We sell retro-style toys online and want to add a wind-up walking astronaut toy robot with a sparking chest, for collectors and for children of 8 and up.
Most returns of our wind-up toys are for broken arrivals, broken winders or toys that fall over.

1. Volume: 100,000 a year.
2. Standing with its arms down, it fits within 180 mm high, 105 mm wide and 85 mm deep. It weighs no more than 150 g.
3. On one full winding it walks at least 250 mm, for at least 10 seconds, on a level, smooth table. It stays upright, and its feet are seen to rise and fall.
4. A child can wind it with two fingers: no more than 100 N mm and no more than 8 turns.
5. Sparks show in the chest while it walks. None may leave the toy or burn through it.
6. The winder survives a hard twist of 200 N mm at the end of winding, and a sideways push of 10 N.
7. Both arms can be raised forward and overhead by hand and stay where they are set. No arm position may stop the toy from being wound.
8. It arrives ready to use, with nothing to assemble and no loose piece to lose.
9. It meets EN 71-1 and ASTM F963. Fingers can't reach gears or cut edges.
10. It still walks after a 1 m drop in its carton, and after a 0.75 m fall from a table onto a hard floor.
11. Face and chest carry fine artwork in several colours.
12. It lasts 1,000 full windings.

**Design reasoning**

**What one winding has to pay for**

The toy has to cover 250 mm in steps, lift its own weight at each one, and keep a flint sparking. I plan for 126 g, or 1.24 N. Motor, legs and shells must share a body about 67 mm wide, because arms and winder take the rest of the width.

**Standing on one foot**

The weight sits over the middle, but an ordinary foot stops short of it: with 1.8 mm between the feet, each ends 0.9 mm away. The toy would fall inward at every step. Rocking the body over each foot would cure that, but it needs a steady rhythm, and a spring slows as it runs down. Feet that shuffle on one-way rollers are stable but don't rise.

So the toy stands on two hidden steel paddles. Each has two narrow wings, 25 mm before and behind its crank pin, that reach 19 mm past the middle. With the centre of mass about 58 mm up, the sideways tipping angle is atan(19/58) = 18 degrees. The wings of the two paddles circle round each other as the cranks turn.

The paddles are 0.8 mm C45 sheet, hardened so that they spring back. Their wings are bent 2.5 degrees short of square, tips down, to take up play and sag. Heel and toe are alike, so one stamping serves both sides.

**The step**

Each crank pin has a throw of 2.5 mm. A slot in the paddle rides on a hip stud 33.5 mm higher, so the paddle swings asin(2.5/33.5) = 4.3 degrees each way and its sole runs on an oval. The sole lies 12 mm under the pin, which gives 2 × 2.5 × 45.5/33.5 = 6.8 mm a step, or 13.6 mm a crank turn. I count on 12.5 mm.

The same pin runs in a fork in the red leg and swings it too. The moulded soles hang about 7 mm off the table when the cranks stand upright, and the toes, 38 mm ahead of the hip, rise and fall 2.8 mm each way.

**Spring and gears**

Cranks straight on the winding shaft would give 6.5 × 12.5 = 81 mm. A 50-tooth wheel driving a 10-tooth pinion gives five crank turns for each turn of the key.

The mainspring is tempered strip, 0.2 × 8 mm. Coiled solid at 1,300 MPa it gives 1,300 × 8 × 0.2²/6 = 69 N mm. It is fitted with 20 N mm left in it and takes 6.5 turns to fill. After five turns of running, the torque is down to 69 − 5 × 49/6.5 = 31 N mm. Lifting the toy takes up to 1.24 × 2.5 × 5 = 16 N mm at the key shaft and the flint another 16, so it stops about there, or sooner through friction in gears and pivots. Those five turns yield 50 N mm × 31.4 rad = 1.6 J and 25 crank turns.

**Sparks without a runaway**

The main wheel also drives a train upward. Two more steps of 44 to 10 make 97 to 1 at a 6 mm silicon carbide wheel behind the window. The flint bears on top of it with 0.11 N, and the wheel turns so that sparks fly forward. At a friction of 0.5 the flint takes 0.11 × 0.5 × 3 mm × 484 turns × 2π = 0.5 J, a third of the spring's work. More pressure would shorten the walk.

Flint drag doesn't rise with speed, so something else must hold the pace. A fan fails at this size: 56 mm² of vane at 1.8 m/s feels about 0.1 mN. Instead, a soft rotor on the same shaft swings two shoes out against a fixed drum. I expect them to touch between 1,550 and 2,100 rpm, depending on the rotor's stiffness.

**A winder that stays on**

The key is pressed on the shaft, so it isn't a loose piece. It turns back as the toy runs. A spring steel ratchet lets it wind without turning the gears.

At the end of winding, a hard twist goes through the solid spring into its case. A tongue on the case passes it to the steel side plate: 200/12.4 = 16 N, or about 4 MPa of shear. The pull is downward, toward the crankshaft, which runs 0.25 mm from the case; the tongue takes it close beside the spring's hook. A 10 N side push, 29.5 mm outside the near plate, puts 25 N on the acetal journal there, or 8 MPa, and up to 160 MPa in the 2.5 mm square shaft, when it is bent across its corners.

**Frame and small metal pieces**

Two plates of 0.6 mm steel stand 19 mm apart. The left one carries five folded lugs, whose tangs close over the right one, so there are no pillars or screws. Gear pivots of 1.5 mm run in oiled holes. The upper pinions have pivots of 2.6, 2.3 and 2.0 mm, so that the right plate picks them up one after another.

At this volume wheels are stamped, and pinions are headed in one piece with their shafts and then hobbed. The crankshaft is case hardened, except at its ends, which are riveted. The cranks are die cast in zinc with their pins, and opposite flats on the shaft set them half a turn apart.

**Body, legs and arms**

The body is two ABS shells, parted through the shoulders and drawn forward and backward. All posts and sockets lie along that draw, and the shoulder eyes fall on the seam, so they need no slides. Pegs pass through four ears of the motor frame, and the posts and sockets round them clamp it. Legs and arms are open toward the body and drawn sideways.

Face and chest plate are thin steel, as tinplate that is printed flat before stamping; printing finished mouldings would mean working on curved faces. The window is flame-retardant polycarbonate. The clear polystyrene visor sits almost 2 mm behind the rim of the helmet's opening.

Each arm is pressed on a 2.5 mm steel pin. A rubber ring, squeezed from 2.5 to 1.9 mm between arm and body, holds the pose. A 3 g arm with its weight 30 mm out needs 0.9 N mm; I expect 2 to 5.

**Bought pieces**

Grinding wheel, flint, two rubber rings and four push-on retaining rings are bought. There are no cables.

**Assembly and service**

The shafts stand upright in the left plate, the right plate closes over them, and the tangs are folded. Flint arm and cranks follow. The right paddle and leg go on before the key, the left ones after it, because the shaft's other end must stand on an anvil while the key is pressed on. The motor then goes into the front shell, and the rear shell is cemented on. Both arms are pressed on together, so that their pins butt in the middle and spare the shells. A cemented toy can't be repaired: a faulty one is replaced.

**Check against the brief**

1. 100,000 a year: the processes suit it. Not costed.
2. Size: met, 161 × 93 × 72 mm, and under 76 mm deep with a toe swung forward. Mass: met on estimates of 110 to 126 g.
3. Walk: 25 × 12.5 = 312 mm and about 12 seconds expected, without gear friction; to be tested. At that pace 250 mm takes four key turns, but 10 seconds take 4.2, which leave 69 − 4.2 × 49/6.5 = 37 N mm. Lifting and flint need 32, so friction may take only 5; it must be worked out before release. Staying upright: to be tested on the same walks. Moving feet: met.
4. Winding: turns met, 6.5. The spring itself asks for 69 N mm; the friction of coils and ratchet comes on top, so the torque is to be tested.
5. Sparks: to be tested, also at the leg opening.
6. Twist and push: stresses are low where worked out; the spring's hook and the whole winder are to be tested.
7. Arms: range met, as the left one turns freely and the right one 332 degrees forward; the hold is to be tested. The right hand can lie in the key's circle. The first half turn of winding should sweep it forward; this is to be tested, also with the hand set behind the key.
8. Ready to use: met, as every piece is fitted. That key and arms stay on isn't shown: plastic press fits creep, so their pull-off force is to be tested after ageing.
9. Standards: to be tested. A guard closes the space under the gears, because the soles are open; that it keeps fingers out is to be checked with a test finger. Cut edges out of reach: missed, since fingers can touch the steel paddles under the feet; their edges are tumbled. Before release, the part of each paddle that fingers can reach must get a lasting plastic coat, edges included. The room round the whole paddle, also beside crank and sole, and the set of its wings then have to be worked out again, and the coat's wear tested over the 1,000 windings. The model still has bare paddles, with the room and wing set worked out for them without a coat.
10. Drops: to be tested.
11. Artwork: the printed sheet allows it; the artwork itself is still to be drawn.
12. Life: to be tested; 1,300 MPa is a high stress for the spring. The flint has 2.4 mm to wear, over 1,000 × 484 × 6π mm = 9 km of rubbing, and can't be replaced; its wear must be measured, and the flint lengthened if it falls short.

The weakest spot is the set of the paddle wings. It must hold within about 0.75 degrees or the toy leans, and the first samples must confirm it. This is a toy for level tables; it may fall when it walks on a slope.

design.py (build123d, millimetres) builds the pieces and their assembly, and ends with product, the parts list, where each made piece names the folder of its shop programs. Its other words: bodies: what moves as one, the first standing still; joins: how the copies of a body hold; joints: a tree, each at 0 in the pose drawn; stops: copies that meet at the end of a range; loops: pins that close a linkage; couples: gears, screws, belts and cables; followers: pushed along until they touch; springs: their two ends; order: each copy with the way it comes from, and how far; show: about six seconds of the product at work; along: threaded on before the wire is fixed; bends: pressed aside as the other moves; yearly: how many are made in a year; spec: the ratings, loads, sizes and flows of such a product; balances: it walks, flies, swims or balances. Part 1 of 2:

FILE: design.py
"""Wind-up sparking astronaut. It faces -y, and its left is +x. Places in the motor are (y, z)."""

import functools
import math
from bisect import bisect
from itertools import accumulate

from build123d import *


# Mouldings
WALL = 1.1
STOUT_WALL, STOUT_Z = 1.25, (66, 100)  # of the torso's floor, and of its flanks round the shoulders
RIB = 1  # at its tip
DRAFT, RIB_DRAFT, SHUT_DRAFT = 2, 0.6, 3
SQUARE_GRIP, CRUSH_R, LEAD_IN = 0.1, 0.4, 0.25
FRONT, REAR = -1, 1

# Torso: z, half width, depth to the front, depth to the back, fullness, lean of the sides
TORSO = [(38, 25.8, 28.4, 18, 7, 1.5), (40, 27.4, 30.4, 20, 7, 1.5), (43, 28.2, 31.4, 21.3, 6.5, 1.5), (51, 29.4, 33.6, 22.6, 6, 1.5),
         (61, 30.8, 35, 23.5, 5.5, 1.5), (71, 32.7, 35, 24, 6, 1.5), (81, 33.5, 34.2, 24, 6.5, 1.2), (90, 33.6, 33, 23.7, 6.5, 1.2),
         (97, 33.4, 31.6, 23, 6.5, 1.2), (101, 33, 29.8, 21.8, 6.5, 1.5), (103.5, 31.8, 27.4, 19.8, 6, 2.5), (105, 29, 24.5, 17.5, 5, 5),
         (106.2, 23, 19, 14, 3.5, 9), (107.1, 14, 10, 8, 2.5, 10)]
TORSO_Z = 38.1
BELT_Z, BELT_R, BELT_SUNK = (58.4, 61.9), 2.2, 1
HIP_HOLE = (24.3, -26.8, 13.3, 4.5)  # half width, front, back, corner radius
POST_X, POST_Z, TIE_Y, WEB_OVER = 13.2, (59.5, 78.5), 13, 7
SADDLE_X, SADDLE_GAP = 25.2, 3
POST_D, PEG_D, PEG_L, SOCKET_D, PEG_PLAY = 3.4, 2.2, 3, 4.4, 0.15

# Helmet
HELMET_Z, HELMET_R, BROW_R, BROW_Z, BROW_SLOPE = 134, 26.7, 27.2, 132.2, 26
NECK_Z, NECK_R, NECK_SLOPE = 103, 18.8, 7
EAR_Z, EAR_D, EAR_X, EAR_LEAN = 131.6, 11.4, 28.3, 8
OPENING = [(0, 144.2), (8, 143.6), (14.3, 142), (17.5, 139.3), (18.4, 134), (17.6, 128), (14.5, 123), (8.5, 119.3), (0, 117.9)]
LIP_R, LIP_W = 27.5, 1.2
VISOR_R, VISOR_T, FACE_T, FACE_RIM = HELMET_R - WALL - 0.05, 1, 0.2, 21
FACE_R = VISOR_R - VISOR_T - 0.05
VISOR_FLAT = FACE_RIM - 0.5
FACE_PEG_R, FACE_PEGS, FIN_ANGLES, FIN_R, FIN_T = 19.5, (50, 130, 270), (90, 205, 335), (17, 22), 1.4

# Chest: right halves of outlines, as x, z, corner radius
PLATE = [(12.9, 95.7, 1.5), (13.2, 77.8, 2), (9.4, 75, 3), (9.4, 69.5, 4), (15.4, 66, 2), (15.4, 57.5, 4), (11.2, 45.2, 1.5)]
FRAME = [(15.5, 98.2, 2.5), (15.8, 73, 0), (17.7, 69.5, 0), (17.7, 57, 5), (12.8, 43, 2.5)]
WAIST, WAIST_R = (15.4, 72.5), 4.4
WINDOW = [(8.6, 90, 2), (8.6, 79, 2), (5.8, 76, 2), (5.8, 69.6, 1.5)]
PLATE_T, PANE_T = 0.25, 0.5
CHEST, CHEST_TILT, CHEST_FLAT = (-36.6, 67), 5.5, 26  # foot of the plate's flat part, its lean and length
BELLY_R, BELLY_ANGLE, CROWN_R, CROWN_ANGLE = 50, 24, 4, 28
FRAME_SUNK, PLATE_PLAY, LEDGE = 0.2, 0.25, 1.3
TAB_X, TAB_W, TAB_R, TAB_LEG, TAB_FOLD = 6, 2.5, 0.3, 3, 1.5
CLIP_W, CLIP_SHOWN, CLIP_FOLD = 4, (0.7, 0.1), 0.8
CLIP_R = (PANE_T + PLATE_T) / 2 + 0.01
PANE_LAP, PANE_FREE, BELLY_HOLE_Z = 2.4, 0.5, 65  # the shell's ledge backs all of the lap but PANE_FREE

# Legs
LEG_GAP, LEG_X, LEG_Y, LEG_TOP, LEG_EDGE = 1.8, 23.7, (-25.7, 12.2), 42, 3.5
FOOT_X, FOOT_EDGE, ANKLE_R = 31.5, 4, 1.5
FOOT = [(-45.8, 7.3, 7), (21.5, 6.8, 6.5), (21.5, 25.5, 5.5), (-24, 27.4, 40), (-45.8, 24.6, 7)]  # y, z, corner radius
NOTCH_Z, NOTCH_R = 39, 4.3
SOLE_HOLE = (22, -41.5, 19.4)  # out to x, from y to y
HIP_LUG_R, HIP_BOSS_D, FORK_X, FORK_H, FORK_WEB = 4.2, 5, 15.3, 6.5, 5
KEY_SLOT, KEY_SLOT_RISE = (8.5, 8.6), 1.5

# Arms: z from the shoulder, front edge, back edge, thickness, fullness
SHOULDER_Z, ARM_X, RIGHT_ARM_SWING = 90.3, 35.5, 10  # the right hand hangs just before the circle of the key's wings
ELBOW = (-23, -7.7, 7.8, 9.3, 2.4)
SLEEVE = [(10.6, -1.2, 1.2, 1.2, 2), (9.8, -4, 4, 4, 2), (7.2, -7.2, 7.2, 7.3, 2.2), (3, -9, 9, 9.3, 2.3), (-2, -9.2, 9.2, 9.9, 2.4), (-12, -8.5, 8.5, 9.8, 2.4), ELBOW]
FOREARM = [ELBOW, (-28, -8.9, 6.6, 9, 2.4), (-34, -10, 4.6, 8.3, 2.4)]
CUFF = [(-32, -10.3, 6, 9.3, 2.4), (-38, -11.2, 3.2, 8.3, 2.4), (-44.5, -12, 0.2, 7, 2.4)]
HAND = [(-41, -10.2, 0.2, 6, 2.3), (-44, -12.8, 0.7, 7.2, 2.3), (-47, -14.6, 0, 7.2, 2.3), (-51, -15.2, -1.6, 6.6, 2.3),
        (-55.5, -14.6, -3.7, 5.1, 2.2), (-59.5, -12.8, -5.6, 3, 2.1), (-62, -10, -7.6, 1, 2)]
ARM_ROOM = [(9.2, -1.2, 1.2, 1.2, 2), (8.4, -3.8, 3.8, 3.6, 2), (6.3, -6.2, 6.2, 6.3, 2.2), (2.7, -7.7, 7.7, 8, 2.3), (-2, -7.9, 7.9, 8.6, 2.4),
            (-12, -7.2, 7.2, 8.5, 2.4), (-23, -6.5, 6.5, 8, 2.4), (-33, -8.7, 3.9, 7.4, 2.4), (-43, -10.5, -0.5, 5.9, 2.4),
            (-48, -13.4, -1.8, 5.8, 2.3), (-55, -13.2, -4.8, 3.9, 2.2), (-58.5, -11.8, -6.5, 2.2, 2.1), (-60.2, -9.9, -7.9, 0.9, 2)]
PATCH_Z, PATCH, PATCH_H, BUTTON_Z, BUTTON_R = -9.7, (8, 15), 0.6, -7.5, 1.4
KNUCKLE, FINGER_ANGLE, FINGER_PITCH, GROOVE_L, GROOVE_W, GROOVE_DEPTH = (-7.3, -49.8), 235, 2.8, 16, 0.8, 0.4
ARM_BOSS_D, GUSSET_L, GUSSET_SLOPE = 5.2, 20, 25
AXLE_D, AXLE_L, AXLE_COLLAR, AXLE_TIP, ARM_GRIP, KEEPER_D = 2.5, 3.2, (5, 0.8), 7.5, 0.04, 3
RUBBER_D, RUBBER_L = 5, 2.5

# Key: the wing's rows are distance from the axis, half thickness, half width along the axis
KEY_X, KEY_L, KEY_D, KEY_MID, KEY_TURN, KEY_HOLE = 32.5, 12.6, 7.6, 6.8, 69.6, 10
WING = [(2, 2, 4.3), (6, 1.9, 3.9), (9.5, 1.7, 3.3), (11, 1.3, 2.5), (11.6, 0.6, 1.2)]

# Gears
MODULE, SHIFT, BACKLASH = 0.5, 0.3, 0.05
MAIN_TEETH, WHEEL_TEETH, PINION_TEETH = 50, 44, 10
MAIN_T, WHEEL_T, SPIGOT_D, RIM_D, RIM_H = 0.8, 0.6, 3.2, 3.9, 0.35
WHEEL_HOLES, WHEEL_HOLE_R, WHEEL_HOLE_D = 4, 6, 5.6
SPARK_D, SPARK_W, SPARK_BORE, SPARK_STOP_D, SPARK_STOP_X, GLUE_GAP = 6, 6, 2.5, 3.5, -4.3, 0.05  # the wheel keeps 4 from the rotor
SHAFT_D, PIVOT_D, PIVOT_POINT, PLAY, END_PLAY = 2.4, 1.5, (0.5, 0.7), 0.1, 0.2
MAIN_X, SECOND_X, THIRD_X, SPARK_X = -3.5, (-5.2, -1.9), (-6.8, -4), (-8.6, -5.8)  # the crank's pinion lies as the second does
SECOND_PIVOT_L, THIRD_PIVOT_L, SPARK_PIVOT_L = 2.6, 2.3, 2  # the right plate picks up their points one after another


def reach(start, distance, angle):
    return start[0] + distance * math.cos(math.radians(angle)), start[1] + distance * math.sin(math.radians(angle))


# Axes
ARBOR = (-4, 29)
CRANK_ANGLE, SECOND_ANGLE, TRAIN_ANGLE = 256, 94, 112
CRANK = reach(ARBOR, MODULE * (MAIN_TEETH + PINION_TEETH) / 2, CRANK_ANGLE)
SECOND = reach(ARBOR, MODULE * (MAIN_TEETH + PINION_TEETH) / 2, SECOND_ANGLE)
THIRD = reach(SECOND, MODULE * (WHEEL_TEETH + PINION_TEETH) / 2, TRAIN_ANGLE)
SPARK = reach(THIRD, MODULE * (WHEEL_TEETH + PINION_TEETH) / 2, TRAIN_ANGLE)
HIP_HEIGHT = 33.5
HIP = reach(CRANK, HIP_HEIGHT, 90)
FLINT_PIVOT = (-5, 77.6)

# Motor frame
SIDE_X, SIDE_T, BEND_R = 9.5, 0.6, 0.5
SIDE_FRONT, SIDE_BACK, SIDE_NECK, SIDE_FOOT, SIDE_TOP = -17.6, 6.2, -1.5, 11.6, 81
SIDE_KNEE = (43, 49)
SIDE_WINDOW = (-7.5, 68), 7  # the oiler reaches the train through it
LUG_W, LUG_Z, LUG_Y, LUG_OUT, SLOT_LAND = 4, (ARBOR[1] - 10, ARBOR[1] + 10), -11.5, 1.25, 1.6  # four lugs stand close round the arbor, and take a pull on the key
TANG_W, TANG_R, TANG_FOLD, TANG_SLOT = 2.5, 0.3, 1, (2.8, 0.8)
MOUNT_W, MOUNT_X = 7, 16
HORN_Y, HORN_H, HORN_SLOT = (-7, 2), 7, AXLE_D + 0.3  # the fork that carries a shoulder pin's inner end

# Arbor, ratchet and mainspring
SQUARE, SEAT_D, CORE_D, STUB_D, SLIT_W = 2.5, 3.6, 5.5, 3.2, 0.5
BUSH_D, JOURNAL_D, JOURNAL_L, CAP_T, CAP_GRIP = 6, 5, 2.6, 0.8, 0.08
RATCHET_T, RATCHET_HUB, SPOKE_W, CLICK_Y, CLICK_W, CLICK_X = 0.2, (7, 4), 2.4, 7, 1.8, 3.1
CLICK_R, CLICK_ANGLE, CLICK_TIP = 0.8, 35, 0.8
CLICK_SLOTS, CLICK_SLOT_R, CLICK_SLOT_ANGLE = 6, (6.4, 9.5), 18
STRIP_T, STRIP_W, STRIP_X, STRIP_STRAIN = 0.2, 8, 0.45, 0.0063  # the strain of the strip when it is coiled solid
COIL_PITCH, HALF_COILS, SOLID_R = 0.44, 36, CORE_D / 2 + 0.4  # coiled solid, it begins over the bend of its tail
TAIL, TAIL_R, HOOK_R, HOOK_LEG = 2.6, 0.9, 0.9, 3
SLIT_X = STRIP_X - 0.03

# Spring case, with the guard under the gears
CASE_X, CASE_FLOOR, CASE_R, CASE_WALL, CASE_DRAFT, CASE_PLAY, HOOK_SLOT = -0.5, 0.9, 11.8, 1.2, 0.8, 0.05, 2.2
CASE_PEGS, CASE_PEG_R, CASE_PEG_D, CASE_PEG_L, CASE_BOSS_D = (135, 295), 13.6, 2, 1.5, 3
TONGUE_R, TONGUE_ANGLE, TONGUE_T, TONGUE_CORNERS = CASE_R + CASE_WALL / 2, 16, 0.9, (0.3, 0.5)  # the corners are those of its notch
GUARD_Y, GUARD_Z, GUARD_T, GUARD_R, GUARD_TOP, GUARD_SHIELD = (-18.3, 6.9), 9.7, 1.1, 3, 18.5, 36

# Governor
DRUM_R, DRUM_WALL, DRUM_H, DRUM_EAR, DRUM_PEG_D, DRUM_HEAD = 7.5, 1, 4.3, (9.2, 3), 1.6, (2.3, 0.35)
ROTOR_X, ROTOR_W, ROTOR_HUB_D, ROTOR_SEAT_D, ROTOR_GRIP, SHOE_T, SHOE_SPAN, SHOE_GAP = 5.7, 3, 4.6, 2, 0.25, 1.8, 145, 0.4

# Cranks and paddles
THROW, CRANK_D, CRANK_T, PIN_D, PIN_L, PIN_PLAY, PADDLE_PLAY = 2.5, 8.6, 2.5, 2.4, 6.8, 0.2, 0.1
CRANKSHAFT_D, CRANK_SEAT, CRANK_FIT = 3.5, (2.8, 0.9), 0.02  # the seat's diameter, and its flat from the axis
CRANK_RECESS, CRANK_HEAD = (0.35, 0.55), (0.25, 0.4)  # wider than the seat all round, and high
CRANK_X = SIDE_X + SIDE_T + END_PLAY
PADDLE_X, PADDLE_T, PADDLE_R = CRANK_X + CRANK_T + PADDLE_PLAY, 0.8, 1.2
SOLE_Y, SOLE_W, SOLE_X = 25, 2.5, 19  # wings, before and behind the crank pin; how far they pass the middle
SOLE_TIP_W, SOLE_TIP_R, SOLE_SET = 1.8, 0.8, 2.5  # the wings are bent so many degrees short of square
PRONG_X, PRONG_W, JOGGLE_Y, JOGGLE_ANGLE = 21.5, 4.5, 9, 40
BAR_Z, HEAD_W, ARBOR_HOLE_W, SLOT_RIM = (-2.8, 1.4), 6, 7, 1.6
COLLAR_D, STUD_X, STUD_HEAD = 4.4, 26.9, (3.3, 0.5)
RING_D, RING_T, RING_H, RING_RIM = 6.4, 0.25, 0.8, 1

# Flint, its arm, pin and spring
FLINT_D, FLINT_L, FLINT_ARM_T, FLINT_ARM_W, FLINT_COLLAR = 2.3, 4, 0.5, 6, 0.9
CHEEK_X, CHEEK_W, CHEEK_RISE, RELIEF_W = (-2.5, SIDE_X - END_PLAY), 5, 2.7, 1.2
FLINT_PIN_D, FLINT_STOP_D, FLINT_PIN_HEAD, FLINT_PIN_RIVET = 2, 2.8, (4, 0.6), (2.8, 0.4)
WIRE_D, COIL_R, COILS, WIRE_PITCH, WIRE_LEG, PRELOAD = 0.3, 1.4, 8, 1.15, 7.5, 60


def evened(rows, count, sizes):
    """Rows at even steps, on curves that pass through the given ones and never overshoot them."""
    steps = [math.hypot(b[0] - a[0], max(abs(b[k] - a[k]) for k in range(1, sizes + 1))) for a, b in zip(rows, rows[1:])]
    rates = [[(v - u) / h for u, v in zip(a, b)] for a, b, h in zip(rows, rows[1:], steps)]
    slopes = [rates[0], *([2 * p * q / (p + q) if p * q > 0 else 0 for p, q in zip(a, b)] for a, b in zip(rates, rates[1:])), rates[-1]]
    ends, out = [0, *accumulate(steps)], []
    for i in range(count):
        s = ends[-1] * i / (count - 1)
        k = min(bisect(ends, s), len(steps)) - 1
        t, h = (s - ends[k]) / steps[k], steps[k]
        out.append([(1 + 2 * t) * (1 - t) ** 2 * a + t * (1 - t) ** 2 * h * p + t * t * (3 - 2 * t) * b + t * t * (t - 1) * h * q
                    for a, b, p, q in zip(rows[k], rows[k + 1], slopes[k], slopes[k + 1])])
    return out


def arch(plane, u0, u1, high, fullness, draft=DRAFT, count=16):
    """A section on a straight base from u0 to u1. Fullness 2 is half an ellipse, 7 nearly square; the sides lean in by draft."""
    mid, half, lean = (u0 + u1) / 2, (u1 - u0) / 2, math.tan(math.radians(draft)) * high
    fine = []
    for k in range(401):
        c, rise = math.cos(k * math.pi / 400), math.sin(k * math.pi / 400) ** (2 / fullness) if 0 < k < 400 else 0
        fine.append(plane.origin + plane.x_dir * (mid + (half - lean * rise) * math.copysign(abs(c) ** (2 / fullness), c)) + plane.y_dir * high * rise)
    run = [0, *accumulate((b - a).length for a, b in zip(fine, fine[1:]))]
    spots = [(bisect(run, s := run[-1] * k / count) - 1, s) for k in range(1, count)]
    points = [fine[0], *(fine[i] + (fine[i + 1] - fine[i]) * ((s - run[i]) / (run[i + 1] - run[i])) for i, s in spots), fine[-1]]
    ways = [(plane.y_dir * way * high - plane.x_dir * lean).normalized() * (run[-1] / count) for way in (1, -1)]
    return Wire([Edge.make_spline(points, ways, parameters=list(range(count + 1)), scale=False), Edge.make_line(fine[-1], fine[0])])


def both_sides(half):
    return [*half, *((-x, *rest) for x, *rest in half[::-1] if x)]


def rounded(corners, grow=0):
    """A polygon of (u, v, corner radius), grown all round."""
    with BuildSketch() as outline:
        turn = sum(a[0] * b[1] - a[1] * b[0] for a, b in zip(corners, [*corners[1:], corners[0]]))
        Polygon(*(c[:2] for c in (corners if turn > 0 else corners[::-1])), align=None)
        for u, v, radius in corners:
            if radius:
                fillet(outline.vertices().sort_by_distance((u, v, 0))[0], radius)
        if grow:
            offset(amount=grow, kind=Kind.INTERSECTION)
    return outline.sketch


def stations(start, heading, moves):
    """The point and heading after each move of a path. A move is a length, or a bend (degrees to the left, radius)."""
    out = [(start, heading)]
    for move in moves:
        if isinstance(move, tuple):
            side = math.copysign(90, move[0])
            start, heading = reach(reach(start, move[1], heading + side), move[1], heading + move[0] - side), heading + move[0]
        else:
            start = reach(start, move, heading)
        out.append((start, heading))
    return out


def path_edges(start, heading, moves, left=0):
    """The edges of a path, shifted to its left."""
    edges, spots = [], stations(start, heading, moves)
    for move, (a, way_a), (b, way_b) in zip(moves, spots, spots[1:]):
        ends = reach(a, left, way_a + 90), reach(b, left, way_b + 90)
        if isinstance(move, tuple):
            middle, way = stations(a, way_a, [(move[0] / 2, move[1])])[1]
            edges.append(Edge.make_three_point_arc(ends[0], reach(middle, left, way + 90), ends[1]))
        else:
            edges.append(Edge.make_line(*ends))
    return edges


def band(start, heading, moves, thickness):
    """The side view of a bent strip, from its middle line."""
    one, other = (path_edges(start, heading, moves, side * thickness / 2) for side in (1, -1))
    face = Face(Wire([*other, Edge.make_line(other[-1] @ 1, one[-1] @ 1), *one[::-1], Edge.make_line(one[0] @ 0, other[0] @ 0)]))
    return face if face.normal_at().Z > 0 else -face


def deep(side, y=0):
    """The plane (x, z) at y, looking into the front or the rear shell. Sketches on it are symmetric in x."""
    return Plane((0, y, 0), x_dir=(-side, 0, 0), z_dir=(0, side, 0))


# Body shells

def torso_rows(side, inset=0):
    rows = evened([(z, w, front if side == FRONT else back, n, lean) for z, w, front, back, n, lean in TORSO], 34, 2)
    out = []
    for k, (z, w, d, n, lean) in enumerate(rows):
        a, b = rows[max(k - 1, 0)], rows[min(k + 1, len(rows) - 1)]
        tilts = [math.atan2(a[i] - b[i], b[0] - a[0]) for i in (1, 2)]
        drop = max(math.sin(sum(tilts) / 2), 0)
        inward = [min(max((1 - drop * math.sin(t)) / math.cos(t), 0), 1.3) for t in tilts]
        flank = inset * (STOUT_WALL / WALL if STOUT_Z[0] < z < STOUT_Z[1] else 1)
        out.append((z - inset * drop, w - flank * inward[0], d - inset * inward[1], n, lean))
    return out


def torso_loft(rows, side):
    return Solid.make_loft([arch(Plane((0, 0, z), (side, 0, 0), (0, 0, 1)), -w, w, d, n, lean, 24) for z, w, d, n, lean in rows])


def belt_rib(side, z):
    _, w, d, n, lean = min(evened(torso_rows(side), 400, 2), key=lambda row: abs(row[0] - z))
    arc = [reach((-BELT_SUNK, z), BELT_R, angle) for angle in range(-90, 91, 20)]
    return torso_loft([(height, w + out, d + out, n, lean + 0.5) for out, height in arc], side)


def half_ball(side, radius):
    with BuildPart() as ball:
        with BuildSketch(Plane((0, 0, HELMET_Z), x_dir=(side, 0, 0), z_dir=(0, -side, 0))):
            Circle(radius)
            split(bisect_by=Plane.YZ)
        revolve(axis=Axis.Z, revolution_arc=180)
    return ball.part


def shell_body(side, inset):
    """Half of torso, neck, helmet and ears: the outside, or with inset the room in it."""
    with BuildPart() as body:
        add(torso_loft(torso_rows(side, inset), side))
        split(bisect_by=Plane((0, 0, TORSO_Z + inset * STOUT_WALL / WALL), z_dir=(0, -side * math.tan(math.radians(SHUT_DRAFT)), 1)))
        with BuildSketch(Plane((0, 0, NECK_Z), x_dir=(side, 0, 0), z_dir=(0, -side, 0))):
            Polygon((0, 0), (NECK_R - inset, 0), reach((NECK_R - inset, 0), 16, 90 + NECK_SLOPE), (0, 16), align=None)
        revolve(axis=Axis.Z, revolution_arc=180)
        add(half_ball(side, HELMET_R - inset))
        with BuildPart(mode=Mode.PRIVATE) as ear:
            with BuildSketch(Plane.YZ.offset(HELMET_R - 6)):
                with Locations((0, EAR_Z)):
                    Circle(EAR_D / 2 - inset)
            extrude(amount=10)
            split(bisect_by=Plane((EAR_X - inset, 0, EAR_Z), z_dir=(-1, -side * math.tan(math.radians(DRAFT)), math.tan(math.radians(EAR_LEAN)))))
            split(bisect_by=deep(side))
            mirror(about=Plane.YZ)
        add(ear.part)
    return body.part


def opening_plug(grow_inside, grow_outside):
    """The helmet's opening as a tapered plug, grown by so much at its back and its front."""
    top, bottom, wide = OPENING[0][1], OPENING[-1][1], max(x for x, _ in OPENING)
    with BuildPart() as plug:
        for y, grow in ((-14, grow_inside), (-28, grow_outside)):
            with BuildSketch(deep(FRONT, y)):
                with BuildLine():
                    Spline(*((x * (1 + grow / wide), z + grow * (2 * z - top - bottom) / (top - bottom)) for x, z in OPENING), tangents=((1, 0), (-1, 0)))
                    mirror(about=Plane.YZ)
                make_face()
        loft()
    return plug.part


def chest_paths(back):
    """The chest plate's side view, so far behind its face: start, heading and moves, up and down from the foot of its flat part."""
    start = reach(CHEST, back, -CHEST_TILT)
    return (start, 90 - CHEST_TILT, [CHEST_FLAT, (-CROWN_ANGLE, CROWN_R - back)]), (start, 270 - CHEST_TILT, [(BELLY_ANGLE, BELLY_R - back)])


def behind_chest(back, crown=True):
    """All that lies more than back behind the chest plate's face."""
    (start, up, upper), (_, down, lower) = chest_paths(back)
    top, bottom = path_edges(start, up, [*upper, 5] if crown else [CHEST_FLAT + 7]), path_edges(start, down, [*lower, 6])
    a, b = top[-1] @ 1, bottom[-1] @ 1
    with BuildPart() as block:
        with BuildSketch(Plane.YZ):
            with BuildLine():
                add([*top, *bottom])
                Polyline(a, (-24, a.Y), (-24, b.Y), b)
            make_face()
        extrude(amount=22, both=True)
    return block.part


def tab_paths():
    """The upper and lower tabs of the chest plate: start, heading and moves of their middle lines, folded."""
    radius, paths = TAB_R + PLATE_T / 2, []
    for (start, heading, moves), edge, way in zip(chest_paths(PLATE_T / 2), (PLATE[0][1], PLATE[-1][1]), (-1, 1)):
        end, heading = stations(start, heading, moves)[-1]
        root = reach(end, (edge - end[1]) / math.sin(math.radians(heading)), heading)
        paths.append((root, heading, [(-heading % 360 if way > 0 else -heading, radius), TAB_LEG, (-way * 90, radius), TAB_FOLD]))
    return paths


@functools.cache
def shell_skin(side):
    with BuildPart() as skin:
        add(shell_body(side, 0))
        for z in BELT_Z:
            add(belt_rib(side, z))
        if side == FRONT:
            brow = Plane((0, 0, BROW_Z), z_dir=(0, *reach((0, 0), 1, 90 - BROW_SLOPE)))
            add(half_ball(side, BROW_R).split(brow))
            add(half_ball(side, LIP_R) & opening_plug(LIP_W + 1.5, LIP_W - 0.8))
            with BuildPart(mode=Mode.PRIVATE) as frame:
                with BuildSketch(deep(FRONT, -26)):
                    add(rounded(both_sides(FRAME)))
                    with Locations(*both_sides([WAIST])):
                        Circle(WAIST_R, mode=Mode.SUBTRACT)
                extrude(amount=12)
                add(behind_chest(FRAME_SUNK, crown=False), mode=Mode.INTERSECT)
                chamfer(frame.edges().filter_by(lambda e: e.bounding_box().max.Y < -30 and e.bounding_box().size.X + e.bounding_box().size.Z > 0.1
                                                and not (e.bounding_box().size.Z < 0.01 and FRAME[-1][1] + 0.1 < e.center().Z < FRAME[0][1] - 0.1)), 0.45)
            add(frame.part)
            with BuildPart(mode=Mode.PRIVATE) as recess:
                with BuildSketch(deep(FRONT, -28)):
                    add(rounded(both_sides(PLATE), PLATE_PLAY))
                extrude(amount=10)
                add(behind_chest(PLATE_T), mode=Mode.SUBTRACT)
            add(recess.part, mode=Mode.SUBTRACT)
            # the pane's seat: the plate holds it from the front, the ledge from behind
            with BuildSketch(pane_plane(0.03)):
                add(rounded([c for c in pane_corners() if c[2]], PLATE_PLAY))
            extrude(amount=2, mode=Mode.SUBTRACT)
    return skin.part


def post_places():
    return both_sides([(POST_X, z) for z in POST_Z])


def face_fins(start, outer):
    """Three radial fins of the rear shell, from y = start backward. They stand behind the face's rim, and are tied to the helmet's wall."""
    with BuildPart() as fins:
        with BuildSketch(deep(REAR, start)):
            for angle in FIN_ANGLES:
                with Locations(reach((0, HELMET_Z), (FIN_R[0] + outer) / 2, angle)):
                    Rectangle(outer - FIN_R[0], FIN_T + 2 * start * math.tan(math.radians(RIB_DRAFT)), rotation=angle)
        extrude(amount=22 - start, taper=-RIB_DRAFT)
    return fins.part


@functools.cache
def shell_hollow(side):
    """What the mould's core forms: the room and the openings, less posts and ribs."""
    with BuildPart() as hollow:
        add(shell_body(side, WALL))
        # half of each shoulder's eye
        with Locations((0, 0, SHOULDER_Z)):
            Cylinder((AXLE_D + PIN_PLAY) / 2, 2 * ARM_X, rotation=(0, 90, 0))
        # opening for the legs
        half, front, back, radius = HIP_HOLE
        end = front if side == FRONT else back
        narrow = half - abs(end) * math.tan(math.radians(RIB_DRAFT))
        with BuildSketch(Plane.XY.offset(TORSO_Z - 1)):
            add(rounded(both_sides([(half + 0.2, -side, 0), (narrow + 0.2, end, radius)])))
        extrude(amount=WALL + 3)
        if side == REAR:
            add(face_fins(0, HELMET_R - WALL / 2), mode=Mode.SUBTRACT)
            # posts that keep the shoulder pins in the motor's forks
            with BuildSketch(deep(REAR, HORN_SLOT / 2)):
                with Locations(*both_sides([(POST_X, SHOULDER_Z)])):
                    Circle(KEEPER_D / 2)
            extrude(amount=24, taper=-RIB_DRAFT, mode=Mode.SUBTRACT)
            # sockets behind the motor's ears, on upright webs
            with BuildSketch(deep(REAR)):
                with Locations(*post_places()):
                    Circle(SOCKET_D / 2)
            extrude(amount=26, taper=-RIB_DRAFT, mode=Mode.SUBTRACT)
            with BuildSketch(deep(REAR, TIE_Y)):
                with Locations(*both_sides([(POST_X, sum(POST_Z) / 2)])):
                    Rectangle(WALL, POST_Z[1] - POST_Z[0] + 2 * WEB_OVER)
            extrude(amount=26 - TIE_Y, taper=-RIB_DRAFT, mode=Mode.SUBTRACT)
            with BuildSketch(deep(REAR)):
                with Locations(*post_places()):
                    Circle((PEG_D + PEG_PLAY) / 2)
            extrude(amount=18, taper=RIB_DRAFT)
        else:
            add(opening_plug(0.25, -0.2))
            # keys for the notches of visor and face plate
            with BuildSketch(deep(FRONT, -12)):
                for angle in FACE_PEGS:
                    with Locations(reach((0, HELMET_Z), FACE_PEG_R + 2, angle)):
                        SlotCenterToCenter(4, PEG_D - 0.1, rotation=angle)
            extrude(amount=8, taper=-RIB_DRAFT, mode=Mode.SUBTRACT)
            # pads that the chest plate's tabs fold onto, then the openings behind pane and plate, and a way for each tab
            for (root, heading, moves), way in zip(tab_paths(), (1, -1)):
                spots = stations(root, heading, moves)
                (_, leg_z), (fold_y, _) = spots[1][0], spots[-1][0]
                with BuildSketch(deep(FRONT, fold_y - PLATE_T / 2)):
                    with Locations(*both_sides([(TAB_X, leg_z + way * 1.2)])):
                        Rectangle(TAB_W + 1.4, 2.6)
                extrude(amount=6, taper=-DRAFT, mode=Mode.SUBTRACT)
            with BuildSketch(deep(FRONT, -26)):
                add(rounded(both_sides(PLATE), -LEDGE + 0.15))
                split(bisect_by=Plane.XZ.offset(-BELLY_HOLE_Z))
                add(rounded(both_sides(WINDOW), PANE_FREE))
            extrude(amount=12, taper=RIB_DRAFT)
            for (root, heading, moves), way in zip(tab_paths(), (1, -1)):
                (_, leg_z), _ = stations(root, heading, moves)[1]
                with BuildSketch(deep(FRONT, -26)):
                    with Locations(*both_sides([(TAB_X, leg_z + way * (PLATE_T / 2 + 0.22 - 1))])):
                        Rectangle(TAB_W + 0.7, 2)
                extrude(amount=12, taper=RIB_DRAFT)
            # posts before the motor's ears, tied to the side walls
            with BuildSketch(deep(FRONT, -SIDE_T)):
                with Locations(*post_places()):
                    Circle(POST_D / 2)
            extrude(amount=38, taper=-RIB_DRAFT, mode=Mode.SUBTRACT)
            with BuildSketch(deep(FRONT)):
                with Locations(*post_places()):
                    Circle(PEG_D / 2)
            extrude(amount=SIDE_T, mode=Mode.SUBTRACT)
            with BuildSketch(deep(FRONT, -2 * TIE_Y)):
                with Locations(*both_sides([(POST_X + 10, z) for z in POST_Z])):
                    Rectangle(20, WALL)
            extrude(amount=12, taper=-RIB_DRAFT, mode=Mode.SUBTRACT)
            # saddles that the hip studs' ends slide into, and that catch them under a knock
            with BuildSketch(deep(FRONT, -2)):
                with Locations(*both_sides([(SADDLE_X + 3, HIP[1])])):
                    with GridLocations(0, SADDLE_GAP + WALL, 1, 2):
                        Rectangle(6, WALL)
            extrude(amount=33, taper=-RIB_DRAFT, mode=Mode.SUBTRACT)
    return hollow.part


def shell_pegs(side):
    """What stands out past a shell's rim."""
    with BuildPart() as pegs:
        if side == FRONT:
            with BuildSketch(deep(REAR)):
                with Locations(*post_places()):
                    Circle(PEG_D / 2)
            extrude(amount=PEG_L)
            chamfer(pegs.edges().group_by(Axis.Y)[-1], 0.4)
        else:
            # each fin's tip follows the face's dome, and has a square shoulder for its rim
            inside = FACE_R - FACE_T - 0.03
            add(half_ball(FRONT, inside))
            with BuildSketch(deep(FRONT)):
                with Locations((0, HELMET_Z)):
                    Circle(HELMET_R)
            extrude(amount=math.sqrt(inside ** 2 - FACE_RIM ** 2))
            add(face_fins(-18, FIN_R[1]), mode=Mode.INTERSECT)
    return pegs.part


def shell(side):
    with BuildPart() as part:
        add(shell_skin(side))
        add(shell_hollow(side), mode=Mode.SUBTRACT)
        add(shell_pegs(side))
    return part.part


def make_front_shell():
    return shell(FRONT)


def make_rear_shell():
    return shell(REAR)


# Visor, face, chest plate and window

def face_outline():
    """Seen from the front: a disc with three notches that fit one way only."""
    with BuildSketch() as outline:
        Circle(FACE_RIM)
        for angle in FACE_PEGS:
            with Locations(reach((0, 0), FACE_PEG_R + 2, angle)):
                SlotCenterToCenter(4, PEG_D + 0.25, rotation=angle, mode=Mode.SUBTRACT)
    return outline.sketch


VISOR_BASE = math.sqrt(VISOR_R ** 2 - FACE_RIM ** 2) - 0.5


def make_visor():
    """About the helmet's centre, with z forward. Its edge lies on the mould's parting, and a flat at the top gives the gate room."""
    with BuildPart() as visor:
        with BuildSketch(Plane.XY.offset(VISOR_BASE)):
            add(face_outline())
            split(bisect_by=Plane.XZ.offset(-VISOR_FLAT))
        extrude(amount=VISOR_R)
        Sphere(VISOR_R, mode=Mode.INTERSECT)
        Sphere(VISOR_R - VISOR_T, mode=Mode.SUBTRACT)
    return visor.part


def make_face_plate():
    with BuildPart() as face:
        with BuildSketch():
            add(face_outline())
        extrude(amount=VISOR_R)
        Sphere(FACE_R, mode=Mode.INTERSECT)
        Sphere(FACE_R - FACE_T, mode=Mode.SUBTRACT)
    return face.part


def on_chest(z):
    """How far up the plate's flat part the height z lies."""
    return (z - CHEST[1]) / math.cos(math.radians(CHEST_TILT))


def clip_paths():
    """The two clips that reach into the window, step back through the pane's notches and close behind it."""
    start = reach(CHEST, PLATE_T / 2, -CHEST_TILT)
    return [(reach(start, on_chest(z) - way * 0.2, 90 - CHEST_TILT), 90 * way - CHEST_TILT, [shown + 0.2, (-way * 90, CLIP_R), (way * 90, CLIP_R), CLIP_FOLD])
            for z, shown, way in zip((WINDOW[0][1], WINDOW[-1][1]), CLIP_SHOWN, (-1, 1))]


def chest_plate(tabs, clips):
    with BuildPart() as plate:
        with BuildSketch(Plane.YZ):
            for start, heading, moves in chest_paths(PLATE_T / 2):
                add(band(start, heading, [*moves, 3], PLATE_T))
        extrude(amount=20, both=True)
        with BuildSketch(deep(FRONT, -28)):
            add(rounded(both_sides(PLATE)))
            add(rounded(both_sides(WINDOW)), mode=Mode.SUBTRACT)
        extrude(amount=10, mode=Mode.INTERSECT)
        for root, heading, moves in tabs:
            with BuildSketch(Plane.YZ.offset(TAB_X), Plane.YZ.offset(-TAB_X)):
                add(band(reach(root, -0.3, heading), heading, [0.3, *moves], PLATE_T))
            extrude(amount=TAB_W / 2, both=True)
        with BuildSketch(Plane.YZ):
            for path in clips:
                add(band(*path, PLATE_T))
        extrude(amount=CLIP_W / 2, both=True)
    return plate.part


def make_chest_plate():
    return chest_plate(tab_paths(), clip_paths())


def pane_corners():
    """The pane's outline up the plate's flat part, with a notch for each clip."""
    wide, narrow, notch = WINDOW[0][0] + PANE_LAP, WINDOW[-1][0] + PANE_LAP, CLIP_W / 2 + 0.15
    top, bottom = on_chest(WINDOW[0][1]), on_chest(WINDOW[-1][1])
    return both_sides([(notch, top - CLIP_SHOWN[0] - 2 * CLIP_R, 0), (notch, top + PANE_LAP, 0), (wide, top + PANE_LAP, 1), (wide, on_chest(WINDOW[1][1]) - 0.5, 1),
                       (narrow, on_chest(WINDOW[2][1]) - 0.5, 1), (narrow, bottom - PANE_LAP, 1), (notch, bottom - PANE_LAP, 0),
                       (notch, bottom + CLIP_SHOWN[1] + 2 * CLIP_R, 0)])


def pane_plane(play=0):
    """The pane's back."""
    return Plane(Location((0, *reach(CHEST, PLATE_T + PANE_T + play, -CHEST_TILT)), (90 - CHEST_TILT, 0, 0)))


def make_window():
    with BuildPart() as pane:
        with BuildSketch():
            add(rounded(pane_corners()))
        extrude(amount=PANE_T)
    return pane.part


# Legs: each is drawn sideways off its core

def leg_body(inset):
    rim = Plane.YZ.offset(LEG_GAP / 2)
    with BuildPart() as foot:
        with BuildSketch(rim):
            add(rounded(FOOT, -inset))
        extrude(amount=FOOT_X - inset - LEG_GAP / 2, taper=SHUT_DRAFT)
        fillet(foot.edges().group_by(Axis.X)[-1], FOOT_EDGE - inset)
    with BuildPart() as leg:
        with BuildSketch(rim):
            with Locations((sum(LEG_Y) / 2, 16)):
                Rectangle(LEG_Y[1] - LEG_Y[0] - 2 * inset, 45, align=(Align.CENTER, Align.MIN))
        extrude(amount=LEG_X - inset - LEG_GAP / 2, taper=1)
        fillet(leg.edges().group_by(Axis.X)[-1].sort_by(Axis.Y)[::3], LEG_EDGE - inset)
        if not inset:
            with BuildSketch(rim):
                add(rounded([(LEG_Y[0] - 3, 0, 0), (LEG_Y[1] + 3, 0, 0), (LEG_Y[1] + 3, LEG_TOP + 1, 0), (HIP[0] + 9, LEG_TOP + 1, 2),
                             (HIP[0], HIP[1] + 2 * HIP_LUG_R + 2, HIP_LUG_R + 1), (HIP[0] - 9, LEG_TOP + 1, 2), (LEG_Y[0] - 3, LEG_TOP + 1, 0)]))
            extrude(amount=FOOT_X, taper=SHUT_DRAFT, mode=Mode.INTERSECT)
        add(foot.part)
        fillet(leg.edges(Select.NEW), ANKLE_R + inset)
    return leg.part


@functools.cache
def leg_skin():
    return leg_body(0)


def leg_notch(length):
    """Through the front wall's top inner corner, from inside."""
    with BuildPart() as notch:
        with BuildSketch(deep(FRONT, LEG_Y[0] + 3)):
            with Locations((0, NOTCH_Z + 5)):
                SlotOverall(2 * NOTCH_R + 10, 2 * NOTCH_R, rotation=90)
        extrude(amount=length)
    return notch.part


@functools.cache
def leg_hollow(keyed):
    rim = Plane.YZ.offset(LEG_GAP / 2)
    with BuildPart() as hollow:
        add(leg_body(WALL))
        # the sole is open for the paddles
        with BuildSketch(rim):
            with Locations((sum(SOLE_HOLE[1:]) / 2, FOOT[0][1])):
                Rectangle(SOLE_HOLE[2] - SOLE_HOLE[1], 10)
        extrude(amount=SOLE_HOLE[0], taper=1)
        add(leg_notch(4))
        # fork for the crank pin, each tine backed by a web
        with BuildSketch(Plane.YZ.offset(FORK_X)):
            with Locations(CRANK):
                with GridLocations(PIN_D + PIN_PLAY + 0.1 + RIB, 0, 2, 1):
                    Rectangle(RIB, FORK_H)
                with GridLocations(PIN_D + PIN_PLAY + 0.1 + RIB + FORK_WEB, 0, 2, 1):
                    Rectangle(FORK_WEB, RIB)
        extrude(amount=FOOT_X - FORK_X, taper=-RIB_DRAFT, mode=Mode.SUBTRACT)
        # boss for the hip stud
        with BuildSketch(Plane.YZ.offset(PADDLE_X + PADDLE_T + PADDLE_PLAY)):
            with Locations(HIP):
                Circle(HIP_BOSS_D / 2)
        extrude(amount=LEG_X, taper=-RIB_DRAFT, mode=Mode.SUBTRACT)
        with BuildSketch(Plane.YZ.offset(LEG_X + 1)):
            with Locations(HIP):
                Circle((PIN_D + PIN_PLAY) / 2)
        extrude(amount=-LEG_X, taper=-RIB_DRAFT)
        if keyed:
            with BuildSketch(Plane.YZ.offset(LEG_X - 3)):
                with Locations(reach(ARBOR, KEY_SLOT_RISE, 90)):
                    RectangleRounded(*KEY_SLOT, 1.5)
            extrude(amount=3.5, taper=DRAFT)
    return hollow.part


def leg(keyed):
    with BuildPart() as part:
        add(leg_skin())
        add(leg_hollow(keyed), mode=Mode.SUBTRACT)
    return part.part


def make_left_leg():
    return leg(False)


def make_right_leg():
    return mirror(leg(True), Plane.YZ)


# Arms: open toward the body, about the shoulder

def arm_loft(rows, grow=0, count=20):
    up = math.tan(math.radians(DRAFT))
    return Solid.make_loft([arch(Plane((0, 0, z), (0, 1, 0), (-up, 0, -1)), y0 - grow, y1 + grow, h + grow, n, count=10) for z, y0, y1, h, n in evened(rows, count, 3)])


@functools.cache
def arm_skin():
    with BuildPart() as grooves:
        with BuildSketch(Plane.YZ.offset(-1)):
            with Locations(Location(reach(KNUCKLE, GROOVE_L / 2, FINGER_ANGLE), FINGER_ANGLE)):
                with GridLocations(0, FINGER_PITCH, 1, 3):
                    SlotOverall(GROOVE_L, GROOVE_W)
        extrude(amount=10)
        add(arm_loft([*HAND[:-1], (HAND[-1][0] + GROOVE_DEPTH, *HAND[-1][1:])], -GROOVE_DEPTH, 12), mode=Mode.SUBTRACT)
    with BuildPart() as patch:
        with BuildSketch(Plane.YZ.offset(6)):
            with Locations((0, PATCH_Z)):
                RectangleRounded(*PATCH, 1)
        extrude(amount=6, taper=DRAFT)
        add(arm_loft(SLEEVE[3:7], PATCH_H, 8), mode=Mode.INTERSECT)
        with Locations((SLEEVE[4][3] + PATCH_H + 0.4 - BUTTON_R, 0, BUTTON_Z)):
            Sphere(BUTTON_R)
    with BuildPart() as skin:
        add(arm_loft(HAND, count=12))
        add(grooves.part, mode=Mode.SUBTRACT)
        add(arm_loft(CUFF, count=5))
        add(arm_loft(FOREARM, count=5))
        add(arm_loft(SLEEVE, count=24))
        add(patch.part)
    return skin.part


def arm_boss():
    """The boss for the shoulder pin, and its gusset."""
    with BuildPart() as boss:
        with BuildSketch(Plane.YZ):
            with Locations((0, -GUSSET_L / 2)):
                Rectangle(RIB, GUSSET_L)
        extrude(amount=12, taper=-RIB_DRAFT)
        split(bisect_by=Plane.YZ.rotated((0, -GUSSET_SLOPE, 0)))
        with BuildSketch(Plane.YZ):
            Circle(ARM_BOSS_D / 2)
        extrude(amount=12, taper=-RIB_DRAFT)
        with BuildSketch(Plane.YZ):
            Circle((AXLE_D - ARM_GRIP) / 2)
        extrude(amount=AXLE_TIP, mode=Mode.SUBTRACT)
        with BuildSketch(Plane.YZ):
            Circle(AXLE_D / 2 + LEAD_IN)
        extrude(amount=2 * LEAD_IN, taper=40, mode=Mode.SUBTRACT)
    return boss.part


@functools.cache
def arm_hollow():
    return arm_loft(ARM_ROOM, count=36) - arm_boss()


def make_left_arm():
    with BuildPart() as arm:
        add(arm_skin())
        add(arm_hollow(), mode=Mode.SUBTRACT)
    return arm.part


def make_right_arm():
    return mirror(make_left_arm(), Plane.YZ)


def stepped(start, *steps):
    """A profile (radius, z) from (diameter, length) or (diameter, length, diameter at its end), upward from start."""
    profile = [(0, start)]
    for diameter, length, *end in steps:
        profile += [point for point in ((diameter / 2, start), ((end[0] if end else diameter) / 2, start + length)) if point != profile[-1]]
        start += length
    return [*profile, (0, start)]


def turned(profile):
    with BuildPart() as part:
        with BuildSketch(Plane.XZ):
            Polygon(*profile, align=None)
        revolve(axis=Axis.Z)
    return part.part


def shoulder_pin_steps():
    start = END_PLAY - ARM_X
    return start, (AXLE_D, -start - AXLE_L - AXLE_COLLAR[1]), AXLE_COLLAR, (AXLE_D, AXLE_L + AXLE_TIP - 0.5), (AXLE_D, 0.5, AXLE_D - 0.6)


def make_shoulder_pin():
    """From the arm's rim. It runs in the shells' eye and the motor's fork, with its collar behind the wall, and its knurled tip bottoms in the arm.
    Both arms are pressed on at once, last of all: the pins then butt in the middle, and the shells take none of the force."""
    return turned(stepped(*shoulder_pin_steps()))


def make_friction_ring():
    """Rubber, at its free length. Squeezed between arm and torso, it holds the arm where it is set."""
    with BuildPart() as ring:
        with BuildSketch():
            Circle(RUBBER_D / 2)
            Circle(AXLE_D / 2, mode=Mode.SUBTRACT)
        extrude(amount=RUBBER_L)
    return ring.part


def square_hole(depth):
    """A hole for the arbor's square, from z = 0 up, with its lead-in. Four ribs crush as it is pressed on."""
    with BuildPart() as hole:
        with BuildSketch():
            Rectangle(SQUARE + 2 * LEAD_IN, SQUARE + 2 * LEAD_IN)
        extrude(amount=LEAD_IN * 2, taper=40)
        with BuildSketch():
            Rectangle(SQUARE + PLAY / 2, SQUARE + PLAY / 2)
            with PolarLocations((SQUARE - SQUARE_GRIP) / 2 + CRUSH_R, 4):
                Circle(CRUSH_R, mode=Mode.SUBTRACT)
        extrude(amount=depth)
    return hole.part


def make_key():
    """Along z, from the hub's inner end."""
    with BuildPart() as key:
        with BuildSketch(Plane.XZ):
            with BuildLine():
                Polyline((0, KEY_L), (0, 0), (KEY_D / 2 - 0.25, 0), (KEY_D / 2, KEY_MID))
                Spline((KEY_D / 2, KEY_MID), (KEY_D / 2 - 0.6, KEY_L - 2), (0, KEY_L), tangents=((-0.04, 1), (-1, 0)))
            make_face()
        revolve(axis=Axis.Z)
        with BuildPart(mode=Mode.PRIVATE) as wings:
            add(Solid.make_loft([arch(Plane((x, 0, KEY_MID), (0, 1, 0), (1, 0, 0)), -t, t, w, 3, 3, 10) for x, t, w in evened(WING, 10, 2)]))
            mirror(about=Plane.XY.offset(KEY_MID))
            mirror(about=Plane.YZ)
        add(wings.part)
        add(square_hole(KEY_HOLE), mode=Mode.SUBTRACT)
    return key.part


# Motor frame: the plates are drawn in (y, z), from their inner faces

def lugs():
    """Root and outward direction of the left plate's lugs: two in front, two behind, one on top."""
    return [*(((y, z), angle) for y, angle in ((SIDE_FRONT, 180), (SIDE_BACK, 0)) for z in LUG_Z), ((LUG_Y, SIDE_TOP), 90)]


def tongue_notch():
    """Its corners in the left plate's front edge, the upper first. The mainspring pulls the case's tongue against its floor and its lower side."""
    spare, (outer, inner) = math.degrees((TONGUE_T + PLAY) / 2 / TONGUE_R), TONGUE_CORNERS
    sides = 180 - spare, 180 + TONGUE_ANGLE + spare
    upper, lower = ((SIDE_FRONT, ARBOR[1] + (SIDE_FRONT - ARBOR[0]) * math.tan(math.radians(angle)), outer) for angle in sides)
    return [upper, *((*reach(ARBOR, TONGUE_R - TONGUE_T / 2, angle), inner) for angle in sides), lower]


def side_corners(right):
    """The right plate is wider where it has slots for the tangs."""
    out, (stem, tip) = (LUG_OUT + SLOT_LAND) * right, HORN_Y
    low, high, slot = SHOULDER_Z - HORN_H / 2, SHOULDER_Z + HORN_H / 2, HORN_SLOT / 2
    horn = [(SIDE_NECK, low, 1), (tip, low, 1), (tip, SHOULDER_Z - slot, 0.8), (-slot, SHOULDER_Z - slot, slot - 0.1), (-slot, SHOULDER_Z + slot, slot - 0.1),
            (tip, SHOULDER_Z + slot, 0.8), (tip, high, 1), (stem, high, 4), (stem, SIDE_TOP + out, 0.8)]
    foot = lambda y, way: [(y, SIDE_FOOT, 2), *[(y + way * out, LUG_Z[0] - 3, 1)] * right]
    front = [(SIDE_FRONT, SIDE_KNEE[0] + out, 2), (SIDE_FRONT - out, SIDE_KNEE[0], 2)] if right else tongue_notch()
    return [*foot(SIDE_BACK, 1), (SIDE_BACK + out, SIDE_KNEE[0], 1.5), (SIDE_NECK, SIDE_KNEE[1], 3), *horn, (SIDE_FRONT, SIDE_TOP + out, 2), *front, *foot(SIDE_FRONT, -1)[::-1]]


def side_holes(right):
    return [(ARBOR, JOURNAL_D + PLAY), (CRANK, CRANKSHAFT_D + PLAY), (HIP, PIN_D + 0.05), (FLINT_PIVOT, (FLINT_STOP_D if right else FLINT_PIN_D) + PLAY),
            *((at, PIVOT_D + PLAY) for at in (SECOND, THIRD, SPARK)), SIDE_WINDOW,
            *((reach(SPARK, DRUM_EAR[0], angle), DRUM_PEG_D + PLAY) for angle in (90, 270) if not right),
            *((reach(ARBOR, CASE_PEG_R, angle), CASE_PEG_D + PLAY) for angle in CASE_PEGS if not right)]


def upright(at, angle, z=0):
    """The plane through at that holds the direction angle and z."""
    way = reach((0, 0), 1, angle)
    return Plane((*at, z), x_dir=(*way, 0), z_dir=(way[1], -way[0], 0))

def side_plate(right, tang=None):
    out, radius = -1 if right else 1, BEND_R + SIDE_T / 2
    with BuildPart() as plate:
        with BuildSketch():
            add(rounded(side_corners(right)))
            for at, d in side_holes(right):
                with Locations(at):
                    Circle(d / 2, mode=Mode.SUBTRACT)
            for root, angle in lugs() * right:
                with Locations(reach(root, LUG_OUT, angle)):
                    Rectangle(*TANG_SLOT, rotation=angle + 90, mode=Mode.SUBTRACT)
        extrude(amount=out * SIDE_T)
        # ears that the shells clamp
        for z in POST_Z:
            with BuildSketch(upright((SIDE_NECK, z), 0, out * SIDE_T / 2)):
                add(band((0, 0), 0, [-SIDE_NECK - SIDE_T - BEND_R, (out * 90, radius), MOUNT_X - SIDE_X - SIDE_T - BEND_R], SIDE_T))
            extrude(amount=MOUNT_W / 2, both=True)
            with Locations((0, z, out * (POST_X - SIDE_X))):
                Cylinder((PEG_D + PEG_PLAY) / 2, 2, rotation=(0, 90, 0), mode=Mode.SUBTRACT)
        fillet(plate.edges().filter_by(Axis.X).group_by(Axis.Z)[0 if right else -1], 1.5)
        # lugs that space the plates, each with its tang
        for root, angle in [] if right else lugs():
            with BuildSketch(upright(root, angle, SIDE_T / 2)):
                add(band((0, 0), 0, [LUG_OUT - radius, (-90, radius), 2 * SIDE_X - BEND_R], SIDE_T))
            extrude(amount=LUG_W / 2, both=True)
            with BuildSketch(upright(root, angle)):
                add(band((LUG_OUT, -2 * SIDE_X), -90, tang, SIDE_T))
            extrude(amount=TANG_W / 2, both=True)
    return plate.part


TANG = [SIDE_T - TANG_R + 0.05, (-90, TANG_R + SIDE_T / 2), TANG_FOLD]


def make_left_plate():
    return side_plate(False, TANG)


def make_right_plate():
    return side_plate(True)


def hip_stud(tail, head=None):
    """From the side plate's outer face. Its tail is riveted over inside."""
    with BuildPart() as stud:
        with Locations((0, 0, -tail)):
            Cylinder(PIN_D / 2, tail + STUD_X - SIDE_X - SIDE_T, align=(Align.CENTER, Align.CENTER, Align.MIN))
        chamfer(stud.edges().sort_by(Axis.Z)[-1], 0.3)
        Cylinder(COLLAR_D / 2, PADDLE_X - PADDLE_PLAY - SIDE_X - SIDE_T, align=(Align.CENTER, Align.CENTER, Align.MIN))
        if head:
            with Locations((0, 0, -tail)):
                Cylinder(head[0] / 2, head[1], align=(Align.CENTER, Align.CENTER, Align.MAX))
    return stud.part


def make_hip_stud():
    return hip_stud(SIDE_T, STUD_HEAD)


# Gear train

def flank(module, teeth, shift, steps=2):
    """Radius and half angle of an involute tooth, from root to tip."""
    pitch, pressure = module * teeth / 2, math.radians(20)
    base, root, tip = pitch * math.cos(pressure), pitch + module * (shift - 1.25), pitch + module * (shift + 1)
    half = (module * (math.pi / 2 + 2 * shift * math.tan(pressure)) - BACKLASH) / (2 * pitch) + math.tan(pressure) - pressure
    low = max(base, root)
    points = [(r, math.degrees(half - math.tan(a := math.acos(base / r)) + a)) for r in (low + (tip - low) * k / steps for k in range(steps + 1))]
    return [(root, points[0][1])] * (root < base) + points


def gear(module, teeth, shift):
    points, edges, step = flank(module, teeth, shift), [], 360 / teeth
    for k in range(teeth):
        up, down = ([reach((0, 0), r, k * step + way * a) for r, a in points] for way in (-1, 1))
        for side in (up, down):
            edges += [Edge.make_three_point_arc(*side[-3:]), *([Edge.make_line(*side[:2])] if len(side) > 3 else [])]
        edges.append(Edge.make_three_point_arc(up[-1], reach((0, 0), points[-1][0], k * step), down[-1]))
        edges.append(Edge.make_three_point_arc(down[0], reach((0, 0), points[0][0], (k + 0.5) * step), reach((0, 0), points[0][0], (k + 1) * step - points[0][1])))
    face = Face(Wire(edges))
    return face if face.normal_at().Z > 0 else -face


def click_path():
    return (CLICK_X, RATCHET_T / 2), 0, [(CLICK_ANGLE, CLICK_R + RATCHET_T / 2), CLICK_TIP]


def click_slot():
    """A slot's corners, inner and outer: first where a click's tip bears, then at the far end, which lifts the click's ramp."""
    tip, heading = stations(*click_path())[-1]
    x = reach(tip, RATCHET_T / 2, heading - 90)[0] + 0.02
    return [(r, math.degrees(math.acos(x / r)) + turn) for turn in (0, CLICK_SLOT_ANGLE) for r in CLICK_SLOT_R]


def make_main_wheel():
    """Its slots are arcs about the axis, so that the clicks swing free in them while the key is wound."""
    with BuildSketch() as slot:
        corners = click_slot()
        with BuildLine():
            for (r, start), (_, end) in zip(corners, corners[2:]):
                CenterArc((0, 0), r, start, end - start)
            for pair in (corners[:2], corners[2:]):
                Line(*(reach((0, 0), *corner) for corner in pair))
        make_face()
    with BuildPart() as wheel:
        with BuildSketch():
            add(gear(MODULE, MAIN_TEETH, -SHIFT))
            Circle((SEAT_D + PLAY / 2) / 2, mode=Mode.SUBTRACT)
            with PolarLocations(0, CLICK_SLOTS):
                add(slot.sketch, mode=Mode.SUBTRACT)
        extrude(amount=MAIN_T)
    return wheel.part


def ratchet_corners(click_x):
    (x, y), inner, outer = RATCHET_HUB, CLICK_Y - CLICK_W / 2, CLICK_Y + CLICK_W / 2
    half = [(x, y, 2), (SPOKE_W - x, y, 0.8), (SPOKE_W - x, inner, 0.8), (click_x, inner, 0), (click_x, outer, 0), (-x, outer, 2)]
    return half + [(-u, -v, r) for u, v, r in half]


def make_ratchet():
    with BuildPart() as ratchet:
        with BuildSketch():
            add(rounded(ratchet_corners(CLICK_X)))
            Rectangle(SQUARE + 0.05, SQUARE + 0.05, mode=Mode.SUBTRACT)
        extrude(amount=RATCHET_T)
        with BuildSketch(upright((0, CLICK_Y), 0), upright((0, -CLICK_Y), 180)):
            add(band(*click_path(), RATCHET_T))
        extrude(amount=CLICK_W / 2, both=True)
    return ratchet.part


def make_wheel():
    with BuildPart() as wheel:
        with BuildSketch():
            add(gear(MODULE, WHEEL_TEETH, -SHIFT))
            Circle(SPIGOT_D / 2, mode=Mode.SUBTRACT)
            with PolarLocations(WHEEL_HOLE_R, WHEEL_HOLES):
                Circle(WHEEL_HOLE_D / 2, mode=Mode.SUBTRACT)
        extrude(amount=WHEEL_T)
    return wheel.part


BODY_X = SIDE_X - END_PLAY
PINION_D = MODULE * (PINION_TEETH + 2 + 2 * SHIFT)


def pinion(profile, teeth_x):
    """A shaft with its pinion cut on it. Its z is the toy's x."""
    with BuildPart() as part:
        add(turned(profile))
        with BuildSketch(Plane.XY.offset(teeth_x[0])):
            Circle(PINION_D)
            add(gear(MODULE, PINION_TEETH, SHIFT), mode=Mode.SUBTRACT)
        extrude(amount=teeth_x[1] - teeth_x[0], mode=Mode.SUBTRACT)
    return part.part


def spindle(pivot, teeth_x, before, after):
    """Start and steps of a pinion's shaft between two pointed pivots; before and after: the steps next to the teeth."""
    tip, point = PIVOT_POINT
    right = BODY_X + teeth_x[0] - sum(length for _, length in before)
    return (-BODY_X - pivot, (tip, point, PIVOT_D), (PIVOT_D, pivot - point), (SHAFT_D, right), *before, (PINION_D, teeth_x[1] - teeth_x[0]), *after,
            (PIVOT_D, pivot - point), (PIVOT_D, point, tip))


def wheel_spindle(pivot, teeth_x, spigot=((RIM_D, RIM_H), (SPIGOT_D, WHEEL_T))):
    """The wheel seats against the ends of the teeth, and the spigot is staked over it."""
    return spindle(pivot, teeth_x, spigot, [(SHAFT_D, BODY_X - teeth_x[1])])


def spark_spindle():
    """With a shoulder for the spark wheel, and a shoulder and a knurled seat for the governor's rotor."""
    return spindle(SPARK_PIVOT_L, SPARK_X, [], [(SPARK_STOP_D, SPARK_STOP_X - SPARK_X[1]), (SPARK_BORE - GLUE_GAP, ROTOR_X - SPARK_STOP_X), (ROTOR_SEAT_D, BODY_X - ROTOR_X)])


def make_second_pinion():
    return pinion(stepped(*wheel_spindle(SECOND_PIVOT_L, SECOND_X)), SECOND_X)


def make_third_pinion():
    return pinion(stepped(*wheel_spindle(THIRD_PIVOT_L, THIRD_X)), THIRD_X)


def make_spark_pinion():
    return pinion(stepped(*spark_spindle()), SPARK_X)


def make_spark_wheel():
    """A straight grinding wheel, ISO 525 type 1. Its sharp grit cuts the flint under a light load, and throws the sparks toward the window."""
    with BuildPart() as wheel:
        with BuildSketch():
            Circle(SPARK_D / 2)
            Circle(SPARK_BORE / 2, mode=Mode.SUBTRACT)
        extrude(amount=SPARK_W)
    return wheel.part


# Arbor, mainspring and its case

SEAT_X, CORE_X = MAIN_X - 0.03, (MAIN_X + MAIN_T + 0.05, BODY_X - CAP_T)
ARBOR_X = (-KEY_X - KEY_HOLE, BODY_X + JOURNAL_L + 0.3)


def arbor_steps():
    """From the key's end: the stock of the square, the main wheel's seat, the spring's core and the stub for the cap."""
    return (ARBOR_X[0], (SQUARE - 0.3, 1, SEAT_D), (SEAT_D, CORE_X[0] - ARBOR_X[0] - 1), (CORE_D, CORE_X[1] - CORE_X[0]),
            (STUB_D, ARBOR_X[1] - CORE_X[1] - LEAD_IN), (STUB_D, LEAD_IN, STUB_D - 2 * LEAD_IN))


def make_arbor():
    """Square for key, bush and ratchet; slit for the mainspring's tail. The stub stands out of its cap, for the anvil that backs it while the key is pressed on."""
    with BuildPart() as arbor:
        add(turned(stepped(*arbor_steps())))
        with BuildSketch(Plane.XY.offset(SEAT_X)):
            Circle(CORE_D)
            Rectangle(SQUARE, SQUARE, mode=Mode.SUBTRACT)
        extrude(amount=ARBOR_X[0] - SEAT_X, mode=Mode.SUBTRACT)
        with Locations((0, 0, SLIT_X)):
            Box(2 * CORE_D, SLIT_W, ARBOR_X[1] - SLIT_X, align=(Align.CENTER, Align.CENTER, Align.MIN), mode=Mode.SUBTRACT)
    return arbor.part


BUSH_X = SEAT_X - RATCHET_T
BUSH_L = BODY_X + BUSH_X


def bush(length, hole):
    """A shoulder of that length, then the journal that runs in a side plate."""
    with BuildPart() as part:
        with BuildSketch(Plane.XY.offset(length)):
            Circle(BUSH_D / 2 + 0.1)
        extrude(amount=-length, taper=RIB_DRAFT)
        Cylinder(JOURNAL_D / 2, length + JOURNAL_L, align=(Align.CENTER, Align.CENTER, Align.MIN))
        chamfer(part.edges().sort_by(Axis.Z)[-1], 0.3)
        add(hole, mode=Mode.SUBTRACT)
    return part.part


def make_arbor_bush():
    """Backs the ratchet, and gives the square a round journal."""
    return bush(BUSH_L, square_hole(BUSH_L + JOURNAL_L))


def cap_hole():
    bore = STUB_D - CAP_GRIP
    return turned(stepped(0, (bore + 2 * LEAD_IN, LEAD_IN, bore), (bore, CAP_T + JOURNAL_L - LEAD_IN)))


def make_arbor_cap():
    """Shuts the slit over the spring's tail, and gives the stub a whole journal."""
    return bush(CAP_T, cap_hole())
